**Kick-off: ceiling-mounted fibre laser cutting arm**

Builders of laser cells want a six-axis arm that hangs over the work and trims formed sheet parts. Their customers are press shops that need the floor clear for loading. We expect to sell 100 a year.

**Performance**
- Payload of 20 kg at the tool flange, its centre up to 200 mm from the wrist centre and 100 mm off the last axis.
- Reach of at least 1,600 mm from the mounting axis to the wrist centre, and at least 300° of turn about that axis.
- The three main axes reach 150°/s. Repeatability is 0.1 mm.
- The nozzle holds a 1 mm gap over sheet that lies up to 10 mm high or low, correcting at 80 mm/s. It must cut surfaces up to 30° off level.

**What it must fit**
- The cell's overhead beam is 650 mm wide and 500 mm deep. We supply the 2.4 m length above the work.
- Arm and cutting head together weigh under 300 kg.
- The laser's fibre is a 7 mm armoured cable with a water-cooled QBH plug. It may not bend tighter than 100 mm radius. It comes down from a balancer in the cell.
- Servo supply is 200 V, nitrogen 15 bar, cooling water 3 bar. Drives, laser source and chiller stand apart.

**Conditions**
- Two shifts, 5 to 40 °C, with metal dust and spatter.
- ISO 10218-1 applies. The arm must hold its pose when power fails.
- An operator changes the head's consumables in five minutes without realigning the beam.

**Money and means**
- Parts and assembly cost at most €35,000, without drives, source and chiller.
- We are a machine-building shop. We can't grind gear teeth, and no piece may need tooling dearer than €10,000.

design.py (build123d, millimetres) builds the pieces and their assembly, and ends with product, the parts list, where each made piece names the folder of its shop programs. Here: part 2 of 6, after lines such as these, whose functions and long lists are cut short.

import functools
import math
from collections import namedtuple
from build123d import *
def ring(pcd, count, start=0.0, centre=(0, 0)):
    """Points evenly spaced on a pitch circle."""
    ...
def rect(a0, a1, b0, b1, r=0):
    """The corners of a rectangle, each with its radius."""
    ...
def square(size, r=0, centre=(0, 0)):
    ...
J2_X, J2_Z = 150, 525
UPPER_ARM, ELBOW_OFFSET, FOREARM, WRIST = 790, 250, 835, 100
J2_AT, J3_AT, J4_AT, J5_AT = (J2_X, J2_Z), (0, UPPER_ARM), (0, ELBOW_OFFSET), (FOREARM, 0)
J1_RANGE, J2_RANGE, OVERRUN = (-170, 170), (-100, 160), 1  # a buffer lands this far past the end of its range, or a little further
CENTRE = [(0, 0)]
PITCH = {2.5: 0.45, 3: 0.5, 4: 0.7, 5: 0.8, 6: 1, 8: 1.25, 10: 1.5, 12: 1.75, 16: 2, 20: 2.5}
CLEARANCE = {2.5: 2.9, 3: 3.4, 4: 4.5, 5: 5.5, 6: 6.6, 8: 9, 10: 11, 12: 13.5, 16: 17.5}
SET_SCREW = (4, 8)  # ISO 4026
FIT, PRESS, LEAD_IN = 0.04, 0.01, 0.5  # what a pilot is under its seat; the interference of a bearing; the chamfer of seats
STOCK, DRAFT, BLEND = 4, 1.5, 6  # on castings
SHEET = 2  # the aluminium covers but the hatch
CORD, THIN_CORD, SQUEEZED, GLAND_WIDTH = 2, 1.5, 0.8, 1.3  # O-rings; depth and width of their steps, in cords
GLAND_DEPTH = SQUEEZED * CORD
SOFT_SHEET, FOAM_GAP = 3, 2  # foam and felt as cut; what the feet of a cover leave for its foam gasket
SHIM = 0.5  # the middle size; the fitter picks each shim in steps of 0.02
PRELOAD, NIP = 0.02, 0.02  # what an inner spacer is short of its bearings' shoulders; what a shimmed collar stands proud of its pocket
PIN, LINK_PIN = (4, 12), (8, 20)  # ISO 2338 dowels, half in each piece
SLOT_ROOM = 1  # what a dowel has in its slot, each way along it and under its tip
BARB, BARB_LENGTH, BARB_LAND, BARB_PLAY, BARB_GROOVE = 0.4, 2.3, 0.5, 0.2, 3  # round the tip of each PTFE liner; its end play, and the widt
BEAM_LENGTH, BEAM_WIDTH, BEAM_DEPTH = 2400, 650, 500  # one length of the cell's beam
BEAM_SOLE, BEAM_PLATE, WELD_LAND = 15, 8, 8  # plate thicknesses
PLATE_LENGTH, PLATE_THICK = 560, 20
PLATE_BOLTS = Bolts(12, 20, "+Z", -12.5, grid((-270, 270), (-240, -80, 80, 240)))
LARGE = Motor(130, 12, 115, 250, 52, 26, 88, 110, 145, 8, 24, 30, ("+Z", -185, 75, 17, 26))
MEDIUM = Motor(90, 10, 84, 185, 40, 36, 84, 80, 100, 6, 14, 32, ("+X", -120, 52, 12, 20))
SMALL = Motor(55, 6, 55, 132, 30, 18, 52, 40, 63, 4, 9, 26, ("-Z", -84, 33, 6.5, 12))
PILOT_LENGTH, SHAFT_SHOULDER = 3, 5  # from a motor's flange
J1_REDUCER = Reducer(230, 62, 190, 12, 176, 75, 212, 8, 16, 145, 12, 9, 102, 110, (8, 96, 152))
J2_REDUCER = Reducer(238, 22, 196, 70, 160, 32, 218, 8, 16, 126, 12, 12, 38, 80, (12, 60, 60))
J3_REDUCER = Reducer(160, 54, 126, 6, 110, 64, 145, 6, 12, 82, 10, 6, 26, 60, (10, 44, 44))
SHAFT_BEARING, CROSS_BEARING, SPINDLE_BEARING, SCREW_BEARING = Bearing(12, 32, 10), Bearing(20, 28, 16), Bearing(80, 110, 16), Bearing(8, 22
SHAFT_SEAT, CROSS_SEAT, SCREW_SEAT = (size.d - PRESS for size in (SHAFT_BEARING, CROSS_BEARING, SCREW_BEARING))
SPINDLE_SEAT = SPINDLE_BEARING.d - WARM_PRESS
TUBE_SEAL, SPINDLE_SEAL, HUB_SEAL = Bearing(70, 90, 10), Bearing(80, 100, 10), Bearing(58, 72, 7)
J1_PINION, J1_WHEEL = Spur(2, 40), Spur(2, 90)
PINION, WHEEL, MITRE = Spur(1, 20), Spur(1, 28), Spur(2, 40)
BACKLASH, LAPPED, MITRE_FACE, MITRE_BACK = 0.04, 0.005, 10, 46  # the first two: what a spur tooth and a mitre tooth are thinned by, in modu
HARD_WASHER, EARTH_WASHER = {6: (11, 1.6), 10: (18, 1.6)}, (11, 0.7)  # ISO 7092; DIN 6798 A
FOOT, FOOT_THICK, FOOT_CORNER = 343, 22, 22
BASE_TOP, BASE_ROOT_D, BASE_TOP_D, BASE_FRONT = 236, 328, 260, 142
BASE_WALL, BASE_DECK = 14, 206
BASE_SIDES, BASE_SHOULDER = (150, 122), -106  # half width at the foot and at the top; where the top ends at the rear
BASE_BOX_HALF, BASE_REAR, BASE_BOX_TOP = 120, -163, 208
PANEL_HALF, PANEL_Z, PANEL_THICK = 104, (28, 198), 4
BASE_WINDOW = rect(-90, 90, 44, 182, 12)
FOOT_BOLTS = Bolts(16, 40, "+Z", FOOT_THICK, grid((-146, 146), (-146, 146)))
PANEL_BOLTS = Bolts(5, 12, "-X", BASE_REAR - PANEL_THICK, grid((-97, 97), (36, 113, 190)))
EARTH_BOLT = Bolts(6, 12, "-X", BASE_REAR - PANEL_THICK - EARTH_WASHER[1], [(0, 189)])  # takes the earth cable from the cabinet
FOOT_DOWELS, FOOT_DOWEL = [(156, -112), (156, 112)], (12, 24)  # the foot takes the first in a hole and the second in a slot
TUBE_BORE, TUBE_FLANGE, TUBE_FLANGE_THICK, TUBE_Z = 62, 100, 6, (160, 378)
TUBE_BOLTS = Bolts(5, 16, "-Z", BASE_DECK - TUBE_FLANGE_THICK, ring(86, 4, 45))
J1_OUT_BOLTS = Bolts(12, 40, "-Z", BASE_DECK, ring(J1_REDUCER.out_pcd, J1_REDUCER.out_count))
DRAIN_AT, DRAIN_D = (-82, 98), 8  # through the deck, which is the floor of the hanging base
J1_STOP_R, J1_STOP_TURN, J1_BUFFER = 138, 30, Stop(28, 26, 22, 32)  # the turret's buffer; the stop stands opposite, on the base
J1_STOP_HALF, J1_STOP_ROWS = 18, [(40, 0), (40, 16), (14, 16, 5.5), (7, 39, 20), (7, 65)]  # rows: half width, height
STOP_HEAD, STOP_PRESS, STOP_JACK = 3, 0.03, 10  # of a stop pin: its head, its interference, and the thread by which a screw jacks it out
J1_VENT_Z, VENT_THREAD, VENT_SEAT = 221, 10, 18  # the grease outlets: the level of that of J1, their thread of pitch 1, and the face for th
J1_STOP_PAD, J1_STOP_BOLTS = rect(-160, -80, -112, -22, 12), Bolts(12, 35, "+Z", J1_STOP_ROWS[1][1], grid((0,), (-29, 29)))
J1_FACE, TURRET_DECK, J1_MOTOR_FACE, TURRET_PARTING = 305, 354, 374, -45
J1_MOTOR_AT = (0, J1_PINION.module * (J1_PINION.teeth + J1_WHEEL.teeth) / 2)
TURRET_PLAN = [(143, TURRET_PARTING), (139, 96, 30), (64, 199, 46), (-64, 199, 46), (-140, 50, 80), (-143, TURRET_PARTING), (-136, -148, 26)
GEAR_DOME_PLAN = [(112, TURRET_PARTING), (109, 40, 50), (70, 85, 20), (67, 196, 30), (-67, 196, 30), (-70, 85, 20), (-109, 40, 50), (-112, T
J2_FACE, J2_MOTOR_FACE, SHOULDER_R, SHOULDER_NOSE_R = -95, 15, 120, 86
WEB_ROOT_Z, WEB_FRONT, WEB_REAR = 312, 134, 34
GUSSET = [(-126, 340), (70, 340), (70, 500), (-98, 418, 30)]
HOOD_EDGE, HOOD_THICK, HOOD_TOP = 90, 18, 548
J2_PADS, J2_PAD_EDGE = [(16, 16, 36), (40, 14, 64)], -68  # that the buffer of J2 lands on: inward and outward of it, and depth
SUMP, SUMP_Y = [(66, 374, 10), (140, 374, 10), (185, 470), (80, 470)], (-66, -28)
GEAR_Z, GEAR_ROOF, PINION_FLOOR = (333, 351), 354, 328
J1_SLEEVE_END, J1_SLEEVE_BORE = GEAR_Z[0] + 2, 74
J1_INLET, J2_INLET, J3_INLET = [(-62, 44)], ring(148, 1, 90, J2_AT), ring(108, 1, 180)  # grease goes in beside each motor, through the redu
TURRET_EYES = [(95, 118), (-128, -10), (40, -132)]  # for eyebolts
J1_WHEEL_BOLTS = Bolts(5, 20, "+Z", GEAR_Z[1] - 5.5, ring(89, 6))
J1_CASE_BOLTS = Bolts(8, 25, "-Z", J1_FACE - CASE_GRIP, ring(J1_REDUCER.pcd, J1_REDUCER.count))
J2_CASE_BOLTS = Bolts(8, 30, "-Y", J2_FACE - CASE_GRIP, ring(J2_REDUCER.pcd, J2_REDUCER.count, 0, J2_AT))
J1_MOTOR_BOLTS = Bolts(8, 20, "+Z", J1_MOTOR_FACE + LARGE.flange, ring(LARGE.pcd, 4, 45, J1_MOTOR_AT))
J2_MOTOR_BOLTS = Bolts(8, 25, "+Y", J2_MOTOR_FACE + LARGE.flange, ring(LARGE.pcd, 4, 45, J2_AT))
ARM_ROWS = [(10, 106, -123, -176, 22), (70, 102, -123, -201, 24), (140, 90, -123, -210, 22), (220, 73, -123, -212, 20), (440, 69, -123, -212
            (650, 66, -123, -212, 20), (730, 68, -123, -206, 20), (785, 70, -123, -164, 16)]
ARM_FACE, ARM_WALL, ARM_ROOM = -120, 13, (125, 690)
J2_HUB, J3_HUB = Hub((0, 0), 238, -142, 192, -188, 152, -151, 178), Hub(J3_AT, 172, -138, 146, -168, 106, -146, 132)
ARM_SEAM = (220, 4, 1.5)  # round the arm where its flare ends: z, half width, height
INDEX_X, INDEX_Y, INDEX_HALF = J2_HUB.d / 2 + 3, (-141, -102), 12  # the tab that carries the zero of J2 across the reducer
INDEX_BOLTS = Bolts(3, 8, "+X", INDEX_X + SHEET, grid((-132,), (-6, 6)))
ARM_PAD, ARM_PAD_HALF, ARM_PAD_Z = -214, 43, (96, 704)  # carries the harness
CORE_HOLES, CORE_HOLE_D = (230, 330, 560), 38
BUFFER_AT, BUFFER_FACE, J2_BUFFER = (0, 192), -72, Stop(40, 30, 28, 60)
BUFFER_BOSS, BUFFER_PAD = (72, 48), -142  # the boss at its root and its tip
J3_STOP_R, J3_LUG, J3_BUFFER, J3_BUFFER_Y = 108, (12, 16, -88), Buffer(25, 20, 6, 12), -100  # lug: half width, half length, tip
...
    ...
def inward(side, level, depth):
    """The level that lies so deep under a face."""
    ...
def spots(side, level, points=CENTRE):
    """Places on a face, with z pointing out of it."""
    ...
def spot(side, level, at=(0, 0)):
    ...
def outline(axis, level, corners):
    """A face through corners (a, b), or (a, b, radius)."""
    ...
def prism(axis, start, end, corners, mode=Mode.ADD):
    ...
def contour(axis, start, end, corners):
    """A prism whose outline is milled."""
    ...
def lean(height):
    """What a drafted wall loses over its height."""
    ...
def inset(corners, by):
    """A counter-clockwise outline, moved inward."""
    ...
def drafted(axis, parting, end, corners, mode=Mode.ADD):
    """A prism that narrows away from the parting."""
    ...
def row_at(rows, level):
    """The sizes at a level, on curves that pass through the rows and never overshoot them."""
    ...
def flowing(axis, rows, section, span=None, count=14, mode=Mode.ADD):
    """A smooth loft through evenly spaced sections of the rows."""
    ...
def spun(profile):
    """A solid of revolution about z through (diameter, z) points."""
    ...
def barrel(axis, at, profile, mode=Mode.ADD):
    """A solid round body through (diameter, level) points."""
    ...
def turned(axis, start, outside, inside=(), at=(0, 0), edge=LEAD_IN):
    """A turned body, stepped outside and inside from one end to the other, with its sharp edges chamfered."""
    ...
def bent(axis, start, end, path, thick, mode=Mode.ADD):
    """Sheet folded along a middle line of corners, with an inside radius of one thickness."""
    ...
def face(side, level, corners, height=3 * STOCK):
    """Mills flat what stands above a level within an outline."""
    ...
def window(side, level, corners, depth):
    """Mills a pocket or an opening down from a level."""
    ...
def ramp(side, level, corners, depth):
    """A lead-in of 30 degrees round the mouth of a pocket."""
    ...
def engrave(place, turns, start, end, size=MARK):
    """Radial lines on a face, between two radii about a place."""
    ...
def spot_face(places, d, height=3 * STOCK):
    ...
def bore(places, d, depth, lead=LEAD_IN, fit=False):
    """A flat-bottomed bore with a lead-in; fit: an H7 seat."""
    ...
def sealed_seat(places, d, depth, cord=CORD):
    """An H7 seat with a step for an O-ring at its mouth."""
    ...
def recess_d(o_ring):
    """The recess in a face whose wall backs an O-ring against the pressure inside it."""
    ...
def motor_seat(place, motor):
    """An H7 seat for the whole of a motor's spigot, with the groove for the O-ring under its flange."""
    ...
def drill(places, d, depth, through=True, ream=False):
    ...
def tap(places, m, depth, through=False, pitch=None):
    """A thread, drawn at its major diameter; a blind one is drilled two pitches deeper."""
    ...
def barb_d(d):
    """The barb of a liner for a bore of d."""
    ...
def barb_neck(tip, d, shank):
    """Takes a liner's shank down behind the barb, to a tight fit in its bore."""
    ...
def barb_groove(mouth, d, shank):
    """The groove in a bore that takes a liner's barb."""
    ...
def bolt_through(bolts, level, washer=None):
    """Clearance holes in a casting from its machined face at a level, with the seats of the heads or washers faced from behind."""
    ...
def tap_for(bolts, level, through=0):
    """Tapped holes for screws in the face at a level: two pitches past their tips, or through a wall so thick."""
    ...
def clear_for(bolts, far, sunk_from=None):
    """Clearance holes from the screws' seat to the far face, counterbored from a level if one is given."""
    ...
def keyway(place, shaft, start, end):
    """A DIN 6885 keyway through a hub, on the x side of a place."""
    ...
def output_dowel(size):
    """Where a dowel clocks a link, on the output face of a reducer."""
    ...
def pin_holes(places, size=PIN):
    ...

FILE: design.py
def dowel_slot(side, place, centre, size):
    """A slot for half a dowel. It points at what centres the two pieces, so the dowel only clocks them."""
    at = Vector([v for v, axis in zip(place.position, AXES) if axis != side[-1]])
    along, level, r = (at - Vector(centre)).normalized(), place.position.dot(AXES[side[-1]]), size[0] / 2
    slot = rect(-r - SLOT_ROOM, r + SLOT_ROOM, -r - FIT / 2, r + FIT / 2, r - SLOT_ROOM / 2)
    corners = [(*tuple(at + along * a + AXES["Z"].cross(along) * b)[:2], corner) for a, b, corner in slot]
    window(side, level, corners, size[1] / 2 + SLOT_ROOM)
    ramp(side, level, corners, LEAD_IN)


def buffer_seat(places, size):
    tap(places, size.m, size.stud + 2 * PITCH[size.m])


def stop_seat(place, size):
    bore([place], size.pin, size.depth, fit=True)


def vent(place):
    """The seat and thread for the plug of a grease outlet."""
    spot_face([place], VENT_SEAT, STOCK + 1)
    tap([place], VENT_THREAD, VENT_THREAD, pitch=1)


def set_screw_place(shaft, z):
    """Where a set screw stands when it bears on a shaft along z."""
    return spot("-X", -shaft / 2 - SET_SCREW[1], (0, z))


def tip_d(gear):
    return gear.module * (gear.teeth + 2)


def half_tooth(module, teeth, r, thinning=BACKLASH):
    """Half the angle that an involute tooth of 20 degrees spans at a radius."""
    base = module * teeth / 2 * math.cos(math.radians(20))
    involute = [math.tan(a) - a for a in (math.radians(20), math.acos(min(1, base / r)))]
    return (math.pi / 2 - thinning) / teeth + involute[0] - involute[1]


def teeth(gear, start, end):
    """Cuts spur teeth into a blank about z, one of them on +x."""
    root, tip, step = tip_d(gear) / 2 - 2.25 * gear.module, tip_d(gear) / 2 + 0.2 * gear.module, 360 / gear.teeth
    foot = max(root, gear.module * gear.teeth / 2 * math.cos(math.radians(20)))
    radii = [root, foot, (foot + tip) / 2, tip]
    angles = [math.degrees(half_tooth(*gear, r)) for r in radii]
    near, far = ([Vector(r, 0, start).rotate(Axis.Z, turn + hand * a) for r, a in zip(radii, angles)] for turn, hand in ((0, 1), (step, -1)))
    edges = [Edge.make_three_point_arc(*near[1:]), Edge.make_line(near[3], far[3]), Edge.make_three_point_arc(*far[1:]), Edge.make_line(far[0], near[0])]
    edges += [Edge.make_line(*flank[:2]) for flank in (near, far) if foot > root]
    gap = Solid.extrude(Face(Wire(edges)), (0, 0, end - start))
    add([gap.rotate(Axis.Z, k * step) for k in range(gear.teeth)], mode=Mode.SUBTRACT)
    note("teeth", [], gear=gear, start=start, end=end)


def hexagon(flats):
    return ring(flats / math.cos(math.pi / 6), 6)


def octagon(flats):
    return [(*p, flats / 8) for p in ring(flats / math.cos(math.pi / 8), 8, 22.5)]


# ======== Castings as they leave the sand: outer bodies with draft and machining stock, and the rooms that cores form

@functools.cache
def base_skin(wall=0):
    """A cone with a flat front, squared off at the rear, where the connector box stands out. With a wall: the room inside."""
    floor, top = (-STOCK, BASE_DECK - STOCK) if wall else (FOOT_THICK - 2, BASE_TOP + STOCK)
    rise = [(z - FOOT_THICK) / (BASE_TOP - FOOT_THICK) for z in (floor, top)]
    cone = [BASE_ROOT_D + (BASE_TOP_D - BASE_ROOT_D) * t - 2 * wall for t in rise]
    sides = [BASE_SIDES[0] + (BASE_SIDES[1] - BASE_SIDES[0]) * t - wall for t in rise]
    sections = []
    for z, d, half in zip((floor, top), cone, sides):
        with BuildSketch(Plane.XY.offset(z)) as section:
            Circle(d / 2)
            Rectangle(FOOT, FOOT, align=(Align.MAX, Align.CENTER))
            add(outline("Z", 0, rect(BASE_SHOULDER + wall - lean(top - z), FOOT, -half, half, 30 - wall)), mode=Mode.INTERSECT)
        sections.append(section.sketch.face())
    with BuildPart() as body:
        loft(sections, ruled=True)
        prism("Y", -FOOT, FOOT, [(BASE_FRONT - wall, floor), (FOOT, floor), (FOOT, top), (BASE_FRONT - wall - lean(top), top)], Mode.SUBTRACT)
        drafted("Z", floor, BASE_BOX_TOP - wall, rect(-FOOT / 2 + 0.7 + 1.35 * wall, 0, wall - BASE_BOX_HALF, BASE_BOX_HALF - wall, 12))
        if not wall:
            drafted("Z", -STOCK, FOOT_THICK + 2, square(FOOT, FOOT_CORNER))
            fillet(body.edges(Select.NEW), BLEND)
            drafted("Z", BASE_BOX_TOP - 2, top, J1_STOP_PAD)
    return body.part


def shoulder_outline(r, rear, front, root=WEB_ROOT_Z):
    """The turret's upright: round about J2, running down to the deck along two tangents."""
    def tangent(x, hand):
        reach = Vector(J2_X - x, J2_Z - root)
        angle = math.atan2(reach.Y, reach.X) + hand * math.asin(r / reach.length)
        return angle + hand * math.pi / 2
    first, last = tangent(front, -1), tangent(rear, 1)
    rim = [point("Y", 0, J2_X + r * math.cos(t), J2_Z + r * math.sin(t)) for t in (first, (first + last) / 2, last)]
    feet = [rim[2], point("Y", 0, rear, root), point("Y", 0, front, root), rim[0]]
    return Face(Wire([Edge.make_three_point_arc(*rim), *(Edge.make_line(a, b) for a, b in zip(feet, feet[1:]))]))


def shoulder_section(y, less=0.0, rear=WEB_REAR, front_less=None):
    drop = lean(y - TURRET_PARTING)
    front = WEB_FRONT - drop - 1.25 * (less if front_less is None else front_less)
    return shoulder_outline(SHOULDER_R - drop - less, rear + drop, front, WEB_ROOT_Z + drop).moved(Pos(0, y, 0))


def turret_slab(plan, bottom, top, rounded=False):
    """A deck of the turret, thinning both ways from the parting."""
    reach = 260
    with BuildPart() as slab:
        for hand in (-1, 1):
            with BuildPart() as half:
                prism("Z", bottom - 20, top + 20, plan)
                prism("X", -reach, reach, [(TURRET_PARTING + y, z + rise * hand * y * lean(1)) for z, rise in ((bottom, 1), (top, -1)) for y in (-reach, reach)[::rise]], Mode.INTERSECT)
                if rounded:
                    fillet(half.faces().sort_by(Axis.Z)[-1].edges(), BLEND)
                prism("X", -reach, reach, rect(TURRET_PARTING, TURRET_PARTING + hand * reach, 0, J2_Z), Mode.INTERSECT)
    return slab.part


def turret_hood():
    """The rib that runs up the front of the turret and round the J2 motor."""
    with BuildPart() as hood:
        loft([shoulder_section(TURRET_PARTING), shoulder_section(HOOD_EDGE)], ruled=True)
        inside = [shoulder_outline(SHOULDER_R - HOOD_THICK - 8 + lean(y - TURRET_PARTING), -100, WEB_FRONT - 52 + 2 * lean(y - TURRET_PARTING), 280).moved(Pos(0, y, 0)) for y in (TURRET_PARTING, HOOD_EDGE)]
        loft(inside, ruled=True, mode=Mode.SUBTRACT)
        prism("X", 0, 300, [(HOOD_EDGE, HOOD_TOP), (HOOD_EDGE, 700), (TURRET_PARTING, 700), (TURRET_PARTING, J2_Z + SHOULDER_R + 16)], Mode.SUBTRACT)
        prism("Z", J1_MOTOR_FACE - 30, 700, [(0, TURRET_PARTING), (J2_X - 60, TURRET_PARTING), (J2_X - 30, HOOD_EDGE), (0, HOOD_EDGE)], Mode.SUBTRACT)
    return max(hood.solids(), key=lambda solid: solid.volume)


def j2_pad(end):
    """The outline of the pad that meets the buffer, and not its boss, past the first or the second end of J2."""
    hand, (inner, outer, depth) = 2 * end - 1, J2_PADS[end]
    arm = Pos(J2_X, 0, J2_Z) * Rot(0, J2_RANGE[end] + hand * OVERRUN, 0)
    across = sorted((hand * J2_BUFFER.d / 2, hand * (J2_BUFFER.d / 2 + depth)))
    return [(p.X, p.Z, 3) for p in ((arm * Pos(x, 0, z)).position for x, z, _ in rect(*across, BUFFER_AT[1] - inner, BUFFER_AT[1] + outer))]


@functools.cache
def turret_skin():
    with BuildPart() as body:
        nose = shoulder_section(J2_MOTOR_FACE + STOCK, SHOULDER_R - SHOULDER_NOSE_R, WEB_REAR + 28, 8)
        loft([shoulder_section(J2_FACE - STOCK), shoulder_section(TURRET_PARTING), nose], ruled=True)
        add(turret_hood())
        drafted("Y", TURRET_PARTING, J2_FACE + 8, GUSSET)
        fillet(body.edges(Select.NEW), BLEND)
        add(turret_slab(TURRET_PLAN, J1_FACE - 6, TURRET_DECK + 3, rounded=True))
        add(turret_slab(GEAR_DOME_PLAN, TURRET_DECK - 20, J1_MOTOR_FACE + 9))
        for end in (0, 1):
            drafted("Y", TURRET_PARTING, J2_PAD_EDGE, j2_pad(end))
    return body.part


def turret_sump():
    """The hollow of the upright, which takes grease from the J2 reducer."""
    with BuildPart() as room:
        prism("Y", *SUMP_Y, SUMP)
    return room.part


def arm_section(half, inner, outer, r, wall=0):
    half, inner, outer, r = half - wall, inner - wall, outer + wall, r - wall / 2
    return [(0, outer), (half, outer + lean(half), r), (half, inner - lean(half), r), (0, inner), (-half, inner - lean(half), r), (-half, outer + lean(half), r)]


def ridged(axis, pull, at, profile):
    """A round boss that lies in the parting, with both ends drafted to a ridge there."""
    (_, z0), (_, z1), r = profile[0], profile[-1], max(d for d, _ in profile) / 2 + 1
    rise = math.copysign(lean(r), z1 - z0)
    middle, along, up = point(axis, 0, *at), AXES[axis], AXES[pull]
    wedge = [middle + along * z + up * h - along.cross(up) * r for z, h in ((z0, -r), (z0 - rise, 0), (z0, r), (z1, r), (z1 + rise, 0), (z1, -r))]
    ends = [(0, z0 - 2 * rise), (profile[0][0], z0 - 2 * rise), *profile[1:-1], (profile[-1][0], z1 + 2 * rise), (0, z1 + 2 * rise)]
    return spun(ends).moved(spot("+" + axis, 0, at)) & Solid.extrude(Face(Wire.make_polygon(wedge)), along.cross(up) * 2 * r)


@functools.cache
def upper_arm_skin():
    with BuildPart() as body:
        flowing("Z", ARM_ROWS, arm_section, count=22)
        for hub in (J2_HUB, J3_HUB):
            add(ridged("Y", "X", hub.at, [(hub.d, ARM_FACE + 2), (hub.d, hub.rim), (hub.crown_d, hub.crown - 2)]))
        add(ridged("Y", "X", BUFFER_AT, [(BUFFER_BOSS[0], ARM_FACE - 9), (BUFFER_BOSS[1], BUFFER_FACE + 3)]))
        fillet(body.edges(Select.NEW), BLEND)
        for hand in (-1, 1):
            drafted("X", 0, hand * ARM_PAD_HALF, rect(ARM_PAD - STOCK, ARM_PAD + 24, *ARM_PAD_Z, 3))
            drafted("X", 0, hand * J3_LUG[0], rect(ARM_FACE - 9, J3_LUG[2], UPPER_ARM - J3_STOP_R - J3_LUG[1], UPPER_ARM - J3_STOP_R + J3_LUG[1], 3))
        drafted("X", INDEX_X - 20, INDEX_X, rect(INDEX_Y[0], ARM_FACE - 1, -INDEX_HALF - 1, INDEX_HALF + 1, 2))
        z, half, height = ARM_SEAM
        loft([outline("Z", z + along, arm_section(*row_at(ARM_ROWS, z), wall)) for along, wall in ((-half, height), (0, -height), (half, height))], ruled=True)
    return body.part


@functools.cache
def upper_arm_room():
    with BuildPart() as room:
        flowing("Z", ARM_ROWS, functools.partial(arm_section, wall=ARM_WALL), ARM_ROOM)
        barrel("Y", BUFFER_AT, [(BUFFER_BOSS[0] + 20, ARM_FACE - 12), (BUFFER_BOSS[1], BUFFER_PAD)], Mode.SUBTRACT)
        for z in CORE_HOLES:
            barrel("Y", (0, z), [(CORE_HOLE_D, ARM_PAD - 2 * STOCK), (CORE_HOLE_D, ARM_PAD + 40)])
    return room.part


def hub_pocket(hub):
    """The cored well in which the screws of a reducer's output stand."""
    return spun([(0, ARM_PAD), (hub.pocket + 1, ARM_PAD), (hub.pocket - 2, hub.web - 3), (0, hub.web - 3)]).moved(spot("+Y", 0, hub.at))


def elbow_cheek():
    with BuildPart() as cheek:
        prism("Y", J3_FACE - 7, J3_MOTOR_FACE + 7, CHEEK_OUTLINE)
        prism("Z", -200, 200, [(ELBOW_PARTING + x, y + rise * lean(x)) for y, rise in ((J3_FACE - 7, 1), (J3_MOTOR_FACE + 7, -1)) for x in (-170, 0, 170)[::rise]], Mode.INTERSECT)
    return cheek.part


@functools.cache
def elbow_skin():
    with BuildPart() as body:
        barrel("X", J4_AT, [(J4_HOUSING_D, ELBOW_PARTING), (J4_HOUSING_D - 5, J4_CREASE), (J4_NOSE_D, J4_FRONT + STOCK)])
        drafted("X", ELBOW_PARTING, NECK_FRONT, NECK_SECTION)
        fillet(body.edges(Select.NEW), BLEND)
        for end in PLATFORM_X:
            drafted("X", ELBOW_PARTING, end, PLATFORM_SECTION)
        drafted("X", ELBOW_PARTING, WING_FRONT, WING_SECTION)
        fillet(body.edges().filter_by_position(Axis.X, WING_FRONT - 0.1, WING_FRONT + 0.1), BLEND)
        add(elbow_cheek())
        barrel("X", CHEEK_BOSS_AT, [(CHEEK_BOSS_D + 2, ELBOW_PARTING), (CHEEK_BOSS_D, CHEEK_BOSS_TIP - 2), (CHEEK_BOSS_D - 4, CHEEK_BOSS_TIP)])
        drafted("X", ELBOW_PARTING, J3_STOP_R + J3_RIB_HALF, rect(*J3_RIB_Y, J3_RIB_FACE - lean(J3_STOP_R - ELBOW_PARTING), J3_STOP_R + J3_RIB_HALF, 3))
        drafted("X", ELBOW_PARTING, J3_RIB_FACE, rect(*J3_RIB_Y, J3_STOP_R - J3_RIB_HALF, J3_STOP_R + J3_RIB_HALF, 3))
    return body.part


def elbow_pocket():
    """Takes the bulk out of the neck, from the side of the J3 motor."""
    with BuildPart() as room:
        prism("Z", PLATFORM_FACE, ELBOW_POCKET_TOP, ELBOW_POCKET)
    return room.part


def box_flute(wider, start):
    """Cuts the flute of the J4 motor cover, which widens toward the closed end."""
    floor, (near, far) = BOX_FLUTE
    sections = [(level, wider + lean(BOX_PARTING - level)) for level in (start, BOX_END)]
    loft([outline("Z", level, rect(BOX_X[0] - 20, floor + by, near - by, far + by, 3 + by)) for level, by in sections], ruled=True, mode=Mode.SUBTRACT)


@functools.cache
def box_skin():
    with BuildPart() as body:
        drafted("Z", BOX_PARTING, BOX_END, rect(*BOX_X, *BOX_Y, 8))
        fillet(body.edges().group_by(Axis.Z)[0], BLEND)
        box_flute(0, BOX_BOLTS.seat - BOX_STOCK)
        for x, y in BOX_BOLTS.points[:3]:
            drafted("Z", BOX_PARTING, BOX_BOLTS.seat - BOX_STOCK, rect(x - 12, x + 6, y - 12, y + 6, 3))
    return body.part


def box_recess(wider=0):
    """What the J4 motor cover leaves free for the wing."""
    x, y, z = BOX_NOTCH
    with BuildPart() as recess:
        prism("Z", z - wider, BOX_PARTING + 20, rect(x - wider, BOX_X[1] + 20, BOX_Y[0] - 20, y + wider))
        fillet(recess.edges(), 3 + wider)
    return recess.part


@functools.cache
def box_room():
    with BuildPart() as room:
        drafted("Z", BOX_PARTING, BOX_END + BOX_WALL, inset(rect(*BOX_X, *BOX_Y, 8 - BOX_WALL), BOX_WALL))
        fillet(room.edges().group_by(Axis.Z)[0], 3)
        box_flute(BOX_WALL, BOX_PARTING)
        add(box_recess(BOX_WALL), mode=Mode.SUBTRACT)
        prism("Z", BOX_RIM - BOX_WALL, BOX_PARTING, rect(*BOX_X, BOX_Y[0], BOX_SEAL_EDGE + BOX_WALL), Mode.SUBTRACT)
    return room.part


def mirrored(half):
    """An outline from its upper half, which starts and ends on the parting."""
    return half + [(a, -b, *r) for a, b, *r in half[-2:0:-1]]


def outer_side(outer, half, r):
    return [(outer + OUTER_FACET, half, r), (outer + lean(half - OUTER_FACET), half - OUTER_FACET, r), (outer, 0)]


def neck_section(outer, half, facet, r):
    return mirrored([(CONDUIT_SIDE, 0), (CONDUIT_SIDE - lean(CONDUIT_FLAT), CONDUIT_FLAT, r), (facet, half, r), *outer_side(outer, half, r)])


def forearm_section(inner):
    return mirrored([(inner, 0), (inner - lean(FOREARM_HALF), FOREARM_HALF, 6), *outer_side(FOREARM_OUTER, FOREARM_HALF, FOREARM_ROWS[-1][-1])])


def between(start, end):
    """Trims the piece in work to a length along x, with draft on both ends for a pull along z."""
    prism("Y", -200, 200, mirrored([(end, 0), (end - lean(100), 100), (start + lean(100), 100), (start, 0)]), Mode.INTERSECT)


def forearm_neck():
    with BuildPart() as neck:
        flowing("X", FOREARM_ROWS, neck_section)
        for hand in (-1, 1):  # the side is open from here on, for the conduit
            opening = rect(CONDUIT_X[0] - 1, FOREARM, FOREARM_INNER, 200, 8)
            loft([outline("Z", 0, opening), outline("Z", hand * 100, inset(opening, -lean(100)))], ruled=True, mode=Mode.SUBTRACT)
    return neck.part


def forearm_flange(start, end):
    with BuildPart() as flange:
        prism("X", start, end, forearm_section(LIP_Y))
        between(start, end)
    return flange.part


@functools.cache
def forearm_skin():
    with BuildPart() as body:
        add(forearm_neck())
        extrude(body.faces().sort_by(Axis.X)[-1], LIP_X + 8 - FOREARM_ROWS[-1][0], dir=AXES["X"])
        between(FOREARM_ROOT - STOCK, FOREARM)
        add(forearm_flange(LIP_X - 3, FOREARM_END + STOCK))
        fillet(body.edges(Select.NEW), BLEND)
        for hand in (-1, 1):
            drafted("Z", 0, hand * MOUTH_PAD_HALF, rect(*MOUTH_PAD_X, FOREARM_INNER - 8, MOUTH_PAD + 2, 2))
    return body.part

@functools.cache
def forearm_room():
    """The motor bay with its hatch, and the bore of the neck."""
    with BuildPart() as room:
        prism("X", FOREARM_ROOM, LIP_X - 10, inset(forearm_section(FOREARM_INNER), FOREARM_WALL))
        prism("X", FOREARM_ROOM, FOREARM_END, rect(FOREARM_OUTER - 1, FOREARM_OUTER + 11, -70, 70), Mode.SUBTRACT)
        prism("X", LIP_X - 20, FOREARM_END + STOCK, MOTOR_ROOM)
        prism("Y", FOREARM_OUTER, FOREARM_OUTER + 20, HATCH_OPENING)
        barrel("X", (0, 0), [(SPINDLE_BORE - 8, FOREARM_ROOT - STOCK), (SPINDLE_BORE - 8, NECK_FLOOR + 2), (NECK_BORE, NECK_FLOOR + 2), (NECK_BORE, CONDUIT_X[0] + 12)])
    return room.part


def wrist_section(inner, outer, low, high, r):
    return [(inner, 0), (inner - lean(high), high, r / 2), (outer + lean(high), high, r), (outer, 0), (outer + lean(low), low, r), (inner - lean(low), low, r / 2)]


@functools.cache
def wrist_base_skin():
    with BuildPart() as body:
        flowing("X", WRIST_ROWS, wrist_section)
        add(forearm_flange(WRIST_ROOT - STOCK, WRIST_ROOT + WRIST_FLANGE + 3))
        fillet(body.edges(Select.NEW), BLEND)
        add(ridged("Y", "Z", J5_AT, [(J5_CASE_D, J5_INNER + 2), (J5_CASE_D, J5_OUTER - 3)]))
    return body.part


@functools.cache
def wrist_housing_skin():
    with BuildPart() as body:
        add(ridged("X", "Z", (0, 0), [(WRIST_D - 26, WRIST_X[0] - 2), (WRIST_D, WRIST_X[0] + 16), (WRIST_D, WRIST_X[1] + 2)]))
        add(ridged("Y", "Z", (0, 0), [(HUB_D - 10, WRIST_CHEEK - 1), (HUB_D + 2, WRIST_CHEEK - 8), (HUB_D + 2, HUB_FACE - 2)]))
        fillet(body.edges(Select.NEW), BLEND)
    return body.part


# ======== Beam

RIB_WIDTH, WEB_HEIGHT = BEAM_WIDTH - 2 * (WELD_LAND + BEAM_PLATE), BEAM_DEPTH - BEAM_SOLE - BEAM_PLATE


def plate(length, width, thick, r=0):
    prism("Z", 0, thick, rect(-length / 2, length / 2, -width / 2, width / 2, r))


@piece
def make_beam_sole():
    with BuildPart() as sole:
        plate(BEAM_WIDTH, BEAM_LENGTH, BEAM_SOLE)
        tap_for(PLATE_BOLTS, BEAM_SOLE, through=BEAM_SOLE)
    return sole.part


@piece
def make_beam_top():
    with BuildPart() as top:
        plate(BEAM_WIDTH, BEAM_LENGTH, BEAM_PLATE)
    return top.part


@piece
def make_beam_web():
    with BuildPart() as web:
        plate(BEAM_LENGTH, WEB_HEIGHT, BEAM_PLATE)
    return web.part


@piece
def make_beam_rib():
    with BuildPart() as rib:
        plate(RIB_WIDTH, WEB_HEIGHT, BEAM_PLATE)
        chamfer(rib.edges().filter_by(Axis.Z), 2 * WELD_LAND)  # the corners clear the seams and vent the bays
    return rib.part


@piece
def make_mounting_plate():
    with BuildPart() as mount:
        prism("Z", -PLATE_THICK, 0, rect(-BEAM_WIDTH / 2, BEAM_WIDTH / 2, -PLATE_LENGTH / 2, PLATE_LENGTH / 2, 5))
        clear_for(PLATE_BOLTS, -PLATE_THICK, sunk_from=0)
        tap_for(FOOT_BOLTS, 0, through=PLATE_THICK)
        drill(spots("+Z", 0, FOOT_DOWELS), FOOT_DOWEL[0], PLATE_THICK, ream=True)
    return mount.part


# ======== Base and J1

def on_panel(at, side="-X"):
    """A place on the outside or the inside of the connector panel."""
    return spot(side, BASE_REAR - PANEL_THICK * (side == "-X"), at)


J1_STOP = Rot(0, 0, 180 + J1_STOP_TURN) * Pos(J1_STOP_R, 0, BASE_TOP)
J1_BUFFER_SEAT = spot("-Z", J1_FACE, ring(2 * J1_STOP_R, 1, J1_STOP_TURN)[0])
J1_VENT = spot("-X", BASE_SHOULDER + 2, (0, J1_VENT_Z))  # the highest point of the grease as the robot hangs


@piece
def make_base():
    output_face = J1_FACE - J1_REDUCER.height
    with BuildPart() as base:
        add(base_skin())
        add(base_skin(BASE_WALL), mode=Mode.SUBTRACT)
        face("-Z", 0, square(FOOT + 10))
        pin_holes([spot("-Z", 0, FOOT_DOWELS[0])], FOOT_DOWEL)
        dowel_slot("-Z", spot("-Z", 0, FOOT_DOWELS[1]), FOOT_DOWELS[0], FOOT_DOWEL)
        spot_face([spot("-Z", BASE_DECK)], TUBE_FLANGE + 4)
        sealed_seat([spot("-Z", BASE_DECK)], TUBE_SEAL.bore, output_face - BASE_DECK + 1)
        tap_for(TUBE_BOLTS, BASE_DECK)
        face("+Z", BASE_TOP, rect(BASE_REAR, BASE_TOP_D / 2 + 5, -BASE_TOP_D / 2 - 5, BASE_TOP_D / 2 + 5))
        tap([J1_STOP * Pos(*p) for p in J1_STOP_BOLTS.points], J1_STOP_BOLTS.m, 23)
        drill([spot("+Z", BASE_TOP, DRAIN_AT)], DRAIN_D, BASE_TOP - BASE_DECK + STOCK)
        bore([spot("+Z", BASE_TOP)], J1_REDUCER.output, BASE_TOP - output_face, fit=True)
        bore([spot("+Z", output_face)], recess_d(J1_REDUCER.o_ring), GLAND_DEPTH, lead=0)
        way_d, way_r = J1_REDUCER.ways[0], J1_REDUCER.ways[1] / 2
        drill([spot("+Z", output_face - GLAND_DEPTH, (-way_r, 0))], way_d - 2, output_face - GLAND_DEPTH - J1_VENT_Z, through=False)
        vent(J1_VENT)
        drill([J1_VENT], way_d, 2 - way_r - J1_VENT.position.X, through=False)
        window("-Z", 0, rect(LUG_X - LUG_HALF - 1, LUG_X + LUG_HALF + 1, LUG_Y[0] - 1, LUG_Y[0] + 40, 5.5), LUG_Z[1])
        tap_for(LUG_BOLTS, LUG_Z[1])
        bolt_through(J1_OUT_BOLTS, output_face)
        dowel_slot("+Z", spot("-Z", J1_FACE) * output_dowel(J1_REDUCER), CENTRE[0], LINK_PIN)
        bolt_through(FOOT_BOLTS, 0)
        face("-X", BASE_REAR, rect(-BASE_BOX_HALF - 12, BASE_BOX_HALF + 12, PANEL_Z[0] - 2, BASE_BOX_TOP + 4))
        window("-X", BASE_REAR, BASE_WINDOW, 20)
        tap_for(PANEL_BOLTS, BASE_REAR)
        tap_for(EARTH_BOLT, BASE_REAR)
        tips = [(y + math.copysign(across, y), z + up) for y, z in (POWER_SOCKET, SIGNAL_SOCKET) for across, up in SOCKET_BOLTS.points[2:]]
        drill(spots("-X", BASE_REAR, tips), 5, 3, through=False)  # room for the tips of the sockets' outer screws
    return base.part


@piece
def make_j1_stop():
    """The turret's buffer meets it from either side; it is renewed after a collision. Its top carries the zero mark of J1."""
    with BuildPart() as stop:
        contour("X", -J1_STOP_HALF, J1_STOP_HALF, J1_STOP_ROWS + [(-y, *rest) for y, *rest in J1_STOP_ROWS[::-1]])
        drill(spots("-Z", 0, J1_STOP_BOLTS.points), CLEARANCE[J1_STOP_BOLTS.m], J1_STOP_BOLTS.seat)
        engrave(spot("+Z", J1_STOP_ROWS[-1][1]), [0], J1_STOP_HALF - 8, J1_STOP_HALF + 2)
    return stop.part


def stop_pin(size):
    """Pressed in to the floor of its seat, so that a plain shank takes the blow; it is renewed after a collision."""
    with BuildPart() as pin:
        turned("Z", -size.depth, [(size.pin + STOP_PRESS, size.height - STOP_HEAD), ((size.pin + size.d) / 2, size.height)], edge=1)
        drill([spot("+Z", size.height)], STOP_JACK - PITCH[STOP_JACK], size.height + size.depth)
        tap([spot("+Z", size.height)], STOP_JACK, 1.5 * STOP_JACK)
    return pin.part


@piece
def make_j1_stop_pin():
    """The peak torque of J1 bends it to 260 MPa."""
    return stop_pin(J1_BUFFER)


@piece
def make_j2_stop_pin():
    """The peak torque of J2 bends it to 150 MPa, and the 42 kN of an overrun to 310; it yields at 750."""
    return stop_pin(J2_BUFFER)


@piece
def make_clamp_lug():
    """Holds the harness aside from J1, so that a loop round the axis shares the twist."""
    with BuildPart() as lug:
        prism("Z", *LUG_Z, rect(LUG_X - LUG_HALF, LUG_X + LUG_HALF, *LUG_Y, 5))
        clear_for(LUG_BOLTS, LUG_Z[1])
        tap([spot("+Z", LUG_Z[1], (LUG_X, LUG_CLIP))], 5, LUG_Z[1] - LUG_Z[0], through=True)
    return lug.part


@piece
def make_connector_panel():
    outside, (wide, high) = BASE_REAR - PANEL_THICK, SOCKET_CUTOUT
    with BuildPart() as panel:
        prism("X", outside, BASE_REAR, rect(-PANEL_HALF, PANEL_HALF, *PANEL_Z, 6))
        for y, z in (POWER_SOCKET, SIGNAL_SOCKET):
            prism("X", outside, BASE_REAR, rect(y - wide / 2, y + wide / 2, z - high / 2, z + high / 2, 2), Mode.SUBTRACT)
        prism("X", outside, BASE_REAR, square(BATTERY_SQUARE + 1, 19.5, BATTERY_AT), Mode.SUBTRACT)
        for at, bolts in ((POWER_SOCKET, SOCKET_BOLTS), (SIGNAL_SOCKET, SOCKET_BOLTS), (BATTERY_AT, BATTERY_BOLTS), (JUNCTION_AT, JUNCTION_BOLTS)):
            tap([on_panel(at) * Pos(*p) for p in bolts.points], bolts.m, PANEL_THICK, through=True)
        clear_for(PANEL_BOLTS, BASE_REAR)
        clear_for(EARTH_BOLT._replace(seat=outside), BASE_REAR)
        drill(spots("-X", outside, HOSE_PORTS), 12.5, PANEL_THICK)
        tap([on_panel(PANEL_BOND_AT)], 5, PANEL_THICK, through=True)
    return panel.part


def circuit_board(size, bolts):
    with BuildPart() as board:
        plate(*size, BOARD_THICK)
        drill(spots("+Z", BOARD_THICK, bolts.points), 3.2, BOARD_THICK)
    return board.part


@piece
def make_junction_board():
    return circuit_board(JUNCTION_BOARD, JUNCTION_BOLTS)


@piece
def make_cable_tube():
    """Keeps the harness out of the grease of J1."""
    with BuildPart() as tube:
        turned("Z", TUBE_Z[0], [(TUBE_SEAL.bore, TUBE_BOLTS.seat), (TUBE_FLANGE, BASE_DECK), (TUBE_SEAL.bore - FIT, TUBE_Z[1])], [(TUBE_BORE, TUBE_Z[1])], edge=1)
        clear_for(TUBE_BOLTS, BASE_DECK)
    return tube.part


@piece
def make_j1_centre_gear():
    with BuildPart() as wheel:
        turned("Z", GEAR_Z[0], [(tip_d(J1_WHEEL), GEAR_Z[1])], [(J1_REDUCER.sleeve, J1_SLEEVE_END), (J1_SLEEVE_BORE, GEAR_Z[1])])
        teeth(J1_WHEEL, *GEAR_Z)
        clear_for(J1_WHEEL_BOLTS, J1_SLEEVE_END, sunk_from=GEAR_Z[1])
    return wheel.part


@piece
def make_j1_pinion():
    first, last = J1_MOTOR_FACE - GEAR_Z[1] - 2, J1_MOTOR_FACE - GEAR_Z[0]
    with BuildPart() as pinion:
        turned("Z", SHAFT_SHOULDER, [(44, first), (tip_d(J1_PINION), last)], [(LARGE.shaft, LARGE.shaft_length + 1), (34, last)])
        teeth(J1_PINION, first, last)
        keyway(Pos(), LARGE.shaft, SHAFT_SHOULDER, LARGE.shaft_length + 1)
    return pinion.part


TURRET_ANGLE = Pos(*TURRET_ANGLE_AT, J1_MOTOR_FACE) * Rot(0, 0, -90)


@piece
def make_turret():
    with BuildPart() as turret:
        add(turret_skin())
        add(turret_sump(), mode=Mode.SUBTRACT)
        face("-Z", J1_FACE, rect(-150, 150, -155, 205))
        sealed_seat([spot("-Z", J1_FACE)], J1_REDUCER.spigot, J1_REDUCER.spigot_length + 1)
        bore([spot("-Z", J1_FACE + J1_REDUCER.spigot_length + 1)], tip_d(J1_WHEEL) + 4, GEAR_ROOF - J1_FACE - J1_REDUCER.spigot_length - 1, lead=0)
        bore([spot("-Z", GEAR_ROOF)], TUBE_SEAL.d, TUBE_SEAL.width, fit=True)
        bore([spot("-Z", GEAR_ROOF + TUBE_SEAL.width)], J1_SLEEVE_BORE, 20, lead=0)
        tap_for(J1_CASE_BOLTS, J1_FACE)
        stop_seat(J1_BUFFER_SEAT, J1_BUFFER)
        engrave(spot("-Z", J1_FACE), [180 - J1_STOP_TURN], J1_STOP_R + J1_STOP_HALF - 8, J1_STOP_R + J1_STOP_HALF + 10)
        drill(spots("-Z", J1_FACE, TURRET_EYES), CLEARANCE[12], TURRET_DECK + STOCK - J1_FACE)
        face("+Z", J1_MOTOR_FACE, [(-126, -40, 10.5), (10, -40, 10.5), (10, 56), (72, 56, 10.5), (72, 210, 10.5), (-126, 210, 10.5)])
        motor_seat(spot("+Z", J1_MOTOR_FACE, J1_MOTOR_AT), LARGE)
        bore([spot("+Z", J1_MOTOR_FACE - PILOT_LENGTH - 1, J1_MOTOR_AT)], tip_d(J1_PINION) + 6, J1_MOTOR_FACE - PILOT_LENGTH - 1 - PINION_FLOOR, lead=0)
        tap_for(J1_MOTOR_BOLTS, J1_MOTOR_FACE)
        drill(spots("+Z", J1_MOTOR_FACE, J1_INLET), 5, J1_MOTOR_FACE - GEAR_ROOF)
        tap(spots("+Z", J1_MOTOR_FACE, J1_INLET), 6, 8)
        tap([TURRET_ANGLE * Pos(*p) for p in ANGLE_BOLTS.points], ANGLE_BOLTS.m, 11)
        spot_face([spot("+Z", TURRET_CLIP_FACE, TURRET_CLIP_AT)], 72, 32)
        tap([spot("+Z", TURRET_CLIP_FACE, TURRET_CLIP_AT)], 5, 10)
        spot_face([spot("-Y", J2_FACE, J2_AT)], 2 * SHOULDER_R + 4, STOCK + 1)
        sealed_seat([spot("-Y", J2_FACE, J2_AT)], J2_REDUCER.spigot, J2_REDUCER.spigot_length + 2)
        tap_for(J2_CASE_BOLTS, J2_FACE)
        engrave(spot("-Y", J2_FACE, J2_AT), [0], SHOULDER_R - 6, SHOULDER_R + 1)
        spot_face([spot("+Y", J2_MOTOR_FACE, J2_AT)], 2 * SHOULDER_NOSE_R + 2, STOCK + 1)
        motor_seat(spot("+Y", J2_MOTOR_FACE, J2_AT), LARGE)
        wall = J2_MOTOR_FACE - J2_FACE - J2_REDUCER.spigot_length - 2
        bore([spot("+Y", J2_MOTOR_FACE - PILOT_LENGTH - 1, J2_AT)], 60, wall - PILOT_LENGTH, lead=0)
        tap_for(J2_MOTOR_BOLTS, J2_MOTOR_FACE)
        drill(spots("+Y", J2_MOTOR_FACE, J2_INLET), 5, wall)
        tap(spots("+Y", J2_MOTOR_FACE, J2_INLET), 6, 8)
    return turret.part


@piece
def make_cable_bracket():
    half = ANGLE_THICK / 2
    with BuildPart() as bracket:
        bent("X", -ANGLE_HALF, ANGLE_HALF, [(-ANGLE_FOOT, half), (-half, half), (-half, ANGLE_HEIGHT)], ANGLE_THICK)
        clear_for(ANGLE_BOLTS, 0)
        tap([spot("+Y", 0, (0, ANGLE_HEIGHT - 8))], 5, ANGLE_THICK, through=True)
    return bracket.part


# ======== Upper arm

J2_BUFFER_SEAT = spot("+Y", BUFFER_FACE, BUFFER_AT)


def hub_vent(hub, reducer):
    """The grease outlet of J2 or J3, under the hub's cover and over a way through the carrier."""
    return spot("-Y", hub.web, ring(reducer.ways[1], 1, -90, hub.at)[0])


@piece
def make_upper_arm():
    with BuildPart() as arm:
        add(upper_arm_skin())
        add([upper_arm_room(), hub_pocket(J2_HUB), hub_pocket(J3_HUB)], mode=Mode.SUBTRACT)
        for hub, reducer, mount, bolts, cover_bolts in ((J2_HUB, J2_REDUCER, J2_FACE, J2_OUT_BOLTS, J2_COVER_BOLTS), (J3_HUB, J3_REDUCER, J3_FACE, J3_OUT_BOLTS, J3_COVER_BOLTS)):
            spot_face([spot("+Y", ARM_FACE, hub.at)], hub.d + 4, 2 * STOCK)
            bore([spot("+Y", ARM_FACE, hub.at)], reducer.output, ARM_FACE - mount + reducer.height, fit=True)
            spot_face([spot("-Y", hub.crown, hub.at)], hub.crown_d + 2, hub.crown - ARM_PAD + STOCK)
            bore([spot("+Y", mount - reducer.height, hub.at)], recess_d(reducer.o_ring), GLAND_DEPTH, lead=0)
            if hub == J2_HUB:  # the floor of its well is faced for the clamp ring
                spot_face([spot("-Y", hub.web, hub.at)], J2_CLAMP_RING[1] + 2, STOCK + 1)
                drill(spots("+Y", mount - reducer.height, bolts.points), CLEARANCE[bolts.m], mount - reducer.height - hub.web)
            else:
                bolt_through(bolts, mount - reducer.height, HARD_WASHER[bolts.m])
            tap_for(cover_bolts, hub.crown)
            vent(hub_vent(hub, reducer))
            drill([hub_vent(hub, reducer)], VENT_THREAD - 2, mount - reducer.height - hub.web)
            dowel_slot("+Y", spot("-Y", mount, hub.at) * output_dowel(reducer), hub.at, LINK_PIN)
        spot_face([J2_BUFFER_SEAT], BUFFER_BOSS[1] + 8, STOCK + 1)
        stop_seat(J2_BUFFER_SEAT, J2_BUFFER)
        engrave(spot("+Y", ARM_FACE, J3_HUB.at), [180], J3_HUB.d / 2 - 7, J3_HUB.d / 2 + 1.5)
        tap_for(INDEX_BOLTS, INDEX_X)
        face("-Y", ARM_PAD, rect(-ARM_PAD_HALF - 1, ARM_PAD_HALF + 1, *ARM_PAD_Z), STOCK + 1)
        tap_for(DUCT_BOLTS, ARM_PAD)
        tap(spots("-Y", ARM_PAD, [*ARM_CLIPS, ARM_BOND_AT]), 5, 10)
    return arm.part


@piece
def make_j2_index():
    """Points at the zero mark on the turret."""
    root, tip = INDEX_Y
    with BuildPart() as index:
        prism("X", INDEX_X, INDEX_BOLTS.seat, [(root, -INDEX_HALF, 3), (tip - INDEX_HALF, -INDEX_HALF, 3), (tip, 0, 0.5), (tip - INDEX_HALF, INDEX_HALF, 3), (root, INDEX_HALF, 3)])
        clear_for(INDEX_BOLTS, INDEX_X)
    return index.part


@piece
def make_j2_clamp_ring():
    """Spreads the force of the twelve output screws on the casting, so that each can be tightened to 50 kN."""
    inside, outside, _ = J2_CLAMP_RING
    with BuildPart() as clamp:
        turned("Y", J2_OUT_BOLTS.seat, [(outside, J2_HUB.web)], [(inside, J2_HUB.web)])
        clear_for(J2_OUT_BOLTS, J2_HUB.web)
    return clamp.part


def hub_cover(hub, bolts):
    with BuildPart() as cover:
        Cylinder(hub.cover / 2, SHEET, align=(Align.CENTER, Align.CENTER, Align.MIN))
        drill(spots("+Z", SHEET, [(x - hub.at[0], z - hub.at[1]) for x, z in bolts.points]), CLEARANCE[bolts.m], SHEET)
    return cover.part


@piece
def make_j2_cover():
    return hub_cover(J2_HUB, J2_COVER_BOLTS)


@piece
def make_j3_cover():
    return hub_cover(J3_HUB, J3_COVER_BOLTS)


@piece
def make_cable_duct():
    foot, back = ARM_PAD - SHEET / 2, ARM_PAD - DUCT_DEPTH + SHEET / 2
    half = [(ARM_PAD_HALF, foot), (27, foot), (22, back)]
    with BuildPart() as duct:
        bent("Z", *DUCT_Z, half + [(-x, y) for x, y in half[::-1]], SHEET)
        clear_for(DUCT_BOLTS, ARM_PAD)
    return duct.part


# ======== Elbow and J4

ELBOW_ANGLE = spot("-X", J4_REAR - J4_COVER_THICK, J4_AT) * Rot(0, 0, 180 - ELBOW_ANGLE_TURN) * Pos(ELBOW_ANGLE_R, 0)
COIL_ANGLE = Pos(0, *J4_AT) * spot("-X", J4_REAR - J4_COVER_THICK, COIL_ANGLE_AT) * Rot(0, 0, -90)
J3_BUFFER_SEATS = [Pos(J3_STOP_R, J3_BUFFER_Y, J3_RIB_FACE) * Rot(0, 180 - DRAFT, 0), spot("-X", J3_RIB_FACE, (J3_BUFFER_Y, J3_STOP_R))]

@piece
def make_elbow_housing():
    seat, cheek = J4_MOTOR_FACE + GEAR_CASE, J3_MOTOR_FACE - J3_FACE - J3_REDUCER.spigot_length - 1
    with BuildPart() as elbow:
        add(elbow_skin())
        add(elbow_pocket(), mode=Mode.SUBTRACT)
        spot_face([spot("-Y", J3_FACE)], J3_REDUCER.d + 12, J3_FACE - J3_RIB_Y[0])
        face("-Y", J3_FACE, rect(-100, 60, -100, 70, 10.5), 2 * STOCK)
        engrave(spot("-Y", J3_FACE), [180], J3_REDUCER.d / 2 - 2, J3_REDUCER.d / 2 + 5.5)
        sealed_seat([spot("-Y", J3_FACE)], J3_REDUCER.spigot, J3_REDUCER.spigot_length + 1)
        bore([spot("-Y", J3_FACE + J3_REDUCER.spigot_length + 1)], 44, 10, lead=0)
        tap_for(J3_CASE_BOLTS, J3_FACE)
        face("+Y", J3_MOTOR_FACE, rect(-90, MEDIUM.square / 2 + 2, -92, MEDIUM.square / 2 + 5, 10.5))
        motor_seat(spot("+Y", J3_MOTOR_FACE), MEDIUM)
        tap(spots("-Y", J3_FACE + J3_REDUCER.spigot_length + 1, J3_MOTOR_BOLTS.points + J3_INLET), J3_MOTOR_BOLTS.m, cheek, through=True)
        spot_face([spot("-X", J4_REAR, J4_AT)], J4_HOUSING_D + 2, J4_REAR - PLATFORM_X[0])
        sealed_seat([spot("-X", J4_REAR, J4_AT)], J4_ROOM_D, J4_COVER_SEAT)
        bore([spot("-X", J4_REAR + J4_COVER_SEAT, J4_AT)], J4_ROOM_D - 4, J4_ROOM_END - J4_REAR - J4_COVER_SEAT, lead=0)
        bore([spot("-X", J4_ROOM_END, J4_AT)], SPINDLE_SEAT, SPINDLE_BEARING.width + SHIM, fit=True)
        tap_for(J4_COVER_BOLTS, J4_REAR)
        spot_face([spot("+X", J4_FRONT, J4_AT)], J4_NOSE_D + 8, STOCK + 1)
        bore([spot("+X", J4_FRONT, J4_AT)], SPINDLE_SEAL.d, SPINDLE_SEAL.width, fit=True)
        engrave(spot("+X", J4_FRONT, J4_AT), [0], CONDUIT_SIDE - 2, CONDUIT_SIDE + 12)
        bore([spot("+X", J4_FRONT - SPINDLE_SEAL.width, J4_AT)], J4_SHOULDER_D, J4_FRONT - J4_ROOM_END - SPINDLE_SEAL.width - SPINDLE_BEARING.width + 1, lead=0)
        face("-Z", PLATFORM_FACE, rect(PLATFORM_X[0] - 12, PLATFORM_X[1] + 12, PLATFORM_EDGE, 136), 7)
        bore([spot("-Z", PLATFORM_FACE, J4_MOTOR_AT)], J4_CASE_D, seat - PLATFORM_FACE, fit=True)
        bore([spot("-Z", seat, J4_PINION_AT)], CARTRIDGE_D, 50, fit=True)
        tap_for(J4_CASE_BOLTS, seat)
        tap_for(BOX_BOLTS, PLATFORM_FACE)
        buffer_seat(J3_BUFFER_SEATS, J3_BUFFER)
    return elbow.part


def spur_pockets(side, motor_face, motor_at, pinion_at):
    """A motor's seat with the room for its pinion, and from the other side the room for the wheel and the cartridge's collar."""
    back, seat, pocket = "+" + side[1], motor_face + GEAR_CASE, COLLAR + SHIM - NIP
    motor_seat(spot(side, motor_face, motor_at), SMALL)
    bore([spot(side, motor_face + PILOT_LENGTH + 1, motor_at)], tip_d(PINION) + 4, 33, lead=0)
    sealed_seat([spot(back, seat, pinion_at)], COLLAR_D, pocket, THIN_CORD)
    bore([spot(back, seat - pocket, pinion_at)], tip_d(WHEEL) + 2, 29, lead=0)


@piece
def make_j4_gear_case():
    with BuildPart() as case:
        turned("Z", J4_MOTOR_FACE, [(J4_CASE_D - FIT, J4_MOTOR_FACE + GEAR_CASE)], at=J4_MOTOR_AT)
        spur_pockets("-Z", J4_MOTOR_FACE, J4_MOTOR_AT, J4_PINION_AT)
        tap_for(J4_MOTOR_BOLTS, J4_MOTOR_FACE)
        clear_for(J4_CASE_BOLTS, J4_MOTOR_FACE + GEAR_CASE, sunk_from=J4_MOTOR_FACE)
    return case.part


@piece
def make_j4_motor_cover():
    """Its mouth seals on the machined platform, and a ledge shuts the part that overhangs it. Feet under the screws set the gasket's squeeze."""
    seat, entry = BOX_BOLTS.seat, J4_MOTOR_AT[1]
    with BuildPart() as cover:
        add(box_skin())
        add([box_room(), box_recess()], mode=Mode.SUBTRACT)
        split(bisect_by=Plane.XY.offset(BOX_RIM), keep=Keep.BOTTOM)
        for at in BOX_BOLTS.points:
            contour("Z", BOX_RIM, PLATFORM_FACE, square(9, 3, at))
        for (x, y), side in zip(BOX_BOLTS.points, ("+Y", "+Y", "+X", "-X")):  # the seats of the screws are milled from the side
            along, out = (x, y) if side == "+Y" else (y, x)
            half = 6.5 if side == "-X" else 19
            window(side, inward(side, out, -7), rect(along - half, along + half, seat - 14, seat, 3 if side == "-X" else 5.5), 12)
        window("+Z", BOX_RIM, rect(BOX_X[0] - 8, BOX_X[0] + 12, entry - ENTRY_D / 2, entry + ENTRY_D / 2, 5.5), ENTRY_D)  # takes the cable entry
        drill(spots("+Z", PLATFORM_FACE, BOX_BOLTS.points), CLEARANCE[BOX_BOLTS.m], PLATFORM_FACE - seat + BOX_STOCK)
    return cover.part


@piece
def make_j4_motor_gasket():
    """The gear case centres it."""
    with BuildPart() as gasket:
        prism("Z", PLATFORM_FACE - SOFT_SHEET, PLATFORM_FACE, BOX_SEAL)
        drill([spot("+Z", PLATFORM_FACE, J4_MOTOR_AT)], J4_CASE_D + 0.5, SOFT_SHEET)
    return gasket.part


@piece
def make_j4_cover():
    back, inner = J4_REAR - J4_COVER_THICK, J4_BEARINGS[0] + SPINDLE_BEARING.width
    with BuildPart() as cover:
        turned("X", back, [(J4_COVER_D, J4_REAR), (J4_ROOM_D - FIT, inner)],
               [(SPINDLE_SEAL.d, back + SPINDLE_SEAL.width), (J4_SHOULDER_D, J4_BEARINGS[0] - SHIM), (SPINDLE_SEAT, inner)], at=J4_AT)
        clear_for(J4_COVER_BOLTS, J4_REAR, sunk_from=back)
        tap([angle * Pos(*p) for angle in (ELBOW_ANGLE, COIL_ANGLE) for p in ANGLE_BOLTS.points], ANGLE_BOLTS.m, 11)
        tap(spots("-X", back, J4_PORTS), 10, inner - back, through=True, pitch=1)
    return cover.part


@piece
def make_j4_spindle():
    collar, start, end = SPINDLE_COLLAR
    with BuildPart() as spindle:
        turned("X", SPINDLE_X[0], [(SPINDLE_BEARING.bore + PRESS, J4_BEARINGS[0] + SPINDLE_BEARING.width), (SPINDLE_BODY_D - FIT, start), (collar, end), (SPINDLE_BODY_D, J4_BEARINGS[1]),
                                   (SPINDLE_BEARING.bore + PRESS, SPINDLE_X[1])], [(SPINDLE_BORE, SPINDLE_X[1])], edge=1)
        barb_groove(spot("-X", SPINDLE_X[0]), SPINDLE_BORE, SPINDLE_LINER_SHANK)
        clear_for(J4_RING_BOLTS, start)
        tap_for(FOREARM_BOLTS, SPINDLE_X[1])
        pin_holes([spot("+X", SPINDLE_X[1], FOREARM_DOWEL)])
    return spindle.part


@piece
def make_spindle_liner():
    """A bell mouth at each end of the bore of J4, which keeps harness, hoses and fibre off its edges. Its barb holds it against the drag of the fibre's conduit."""
    tip, barb = -SPINDLE_LINER_SHANK, barb_d(SPINDLE_BORE)
    with BuildPart() as liner:
        turned("Z", tip, [(SPINDLE_BORE - BARB, barb, tip + BARB_LENGTH - BARB_LAND), (barb, 0), (SPINDLE_BORE + 2.8, 9)],
               [(SPINDLE_BORE - 3, GUIDE_BORE, -4), (GUIDE_BORE, 0), (GUIDE_BORE, GUIDE_BORE + 2, 5), (GUIDE_BORE + 2, SPINDLE_BORE, 9)], edge=0.3)
        barb_neck(spot("-Z", tip), SPINDLE_BORE, SPINDLE_LINER_SHANK)
    return liner.part


def shim(bore_d, d, bolts=None):
    with BuildPart() as disc:
        Cylinder(d / 2, SHIM, align=(Align.CENTER, Align.CENTER, Align.MIN))
        if bolts:
            drill(spots("+Z", SHIM, bolts.points), CLEARANCE[bolts.m], SHIM)
        drill([spot("+Z", SHIM)], bore_d, SHIM)
    return disc.part


@piece
def make_spindle_shim():
    """The front one sets the backlash of J4, the rear one the preload of its bearings."""
    return shim(SPINDLE_BEARING.d - 9, SPINDLE_BEARING.d - 0.3)


CARTRIDGE_SHOULDER = SHAFT_BEARING.width - COLLAR


def cartridge(length):
    """Carries a hypoid pinion on two angular contact bearings, back to back; the gear case clamps its collar between two shims."""
    with BuildPart() as sleeve:
        turned("Z", -COLLAR, [(COLLAR_D - FIT, -SHIM), (CARTRIDGE_D - FIT, length)],
               [(SHAFT_SEAT, CARTRIDGE_SHOULDER), (SHAFT_BEARING.d - 5, length - SHAFT_BEARING.width), (SHAFT_SEAT, length)])
    return sleeve.part


@piece
def make_cartridge_shim():
    """The one under a collar sets the pinion's mounting distance, the one over it the nip."""
    return shim(CARTRIDGE_D + 0.2, COLLAR_D - 0.3)


@piece
def make_short_cartridge():
    return cartridge(SHORT_CARTRIDGE)


@piece
def make_long_cartridge():
    return cartridge(LONG_CARTRIDGE)


def spacer(size, d, span):
    """Between two bearings whose outer faces lie so far apart. The nut draws the two inner rings up to it, which preloads them."""
    length = span - 2 * size.width - PRELOAD
    with BuildPart() as tube:
        turned("Z", 0, [(d, length)], [(size.bore + 0.2, length)], edge=0)
    return tube.part


@piece
def make_short_spacer():
    return spacer(SHAFT_BEARING, SHAFT_BEARING.bore + 5, COLLAR + SHORT_CARTRIDGE)


@piece
def make_long_spacer():
    return spacer(SHAFT_BEARING, SHAFT_BEARING.bore + 5, COLLAR + LONG_CARTRIDGE)


PINION_END = GEAR_CASE + WHEEL_Z[0] + SPUR_FACE + 1  # from the motor's flange


@piece
def make_motor_pinion():
    with BuildPart() as pinion:
        turned("Z", SHAFT_SHOULDER, [(16, GEAR_CASE + WHEEL_Z[0]), (tip_d(PINION), PINION_END)], [(SMALL.shaft, PINION_END)], edge=0.3)
        teeth(PINION, GEAR_CASE + WHEEL_Z[0], PINION_END)
        keyway(Pos(), SMALL.shaft, SHAFT_SHOULDER, PINION_END)
    return pinion.part


@piece
def make_spur_wheel():
    with BuildPart() as wheel:
        turned("Z", WHEEL_Z[0], [(tip_d(WHEEL), WHEEL_Z[0] + SPUR_FACE), (17, WHEEL_Z[1])], [(SMALL.shaft, WHEEL_Z[1])], edge=0.3)
        teeth(WHEEL, WHEEL_Z[0], WHEEL_Z[0] + SPUR_FACE)
        keyway(Pos(), SMALL.shaft, *WHEEL_Z)
    return wheel.part
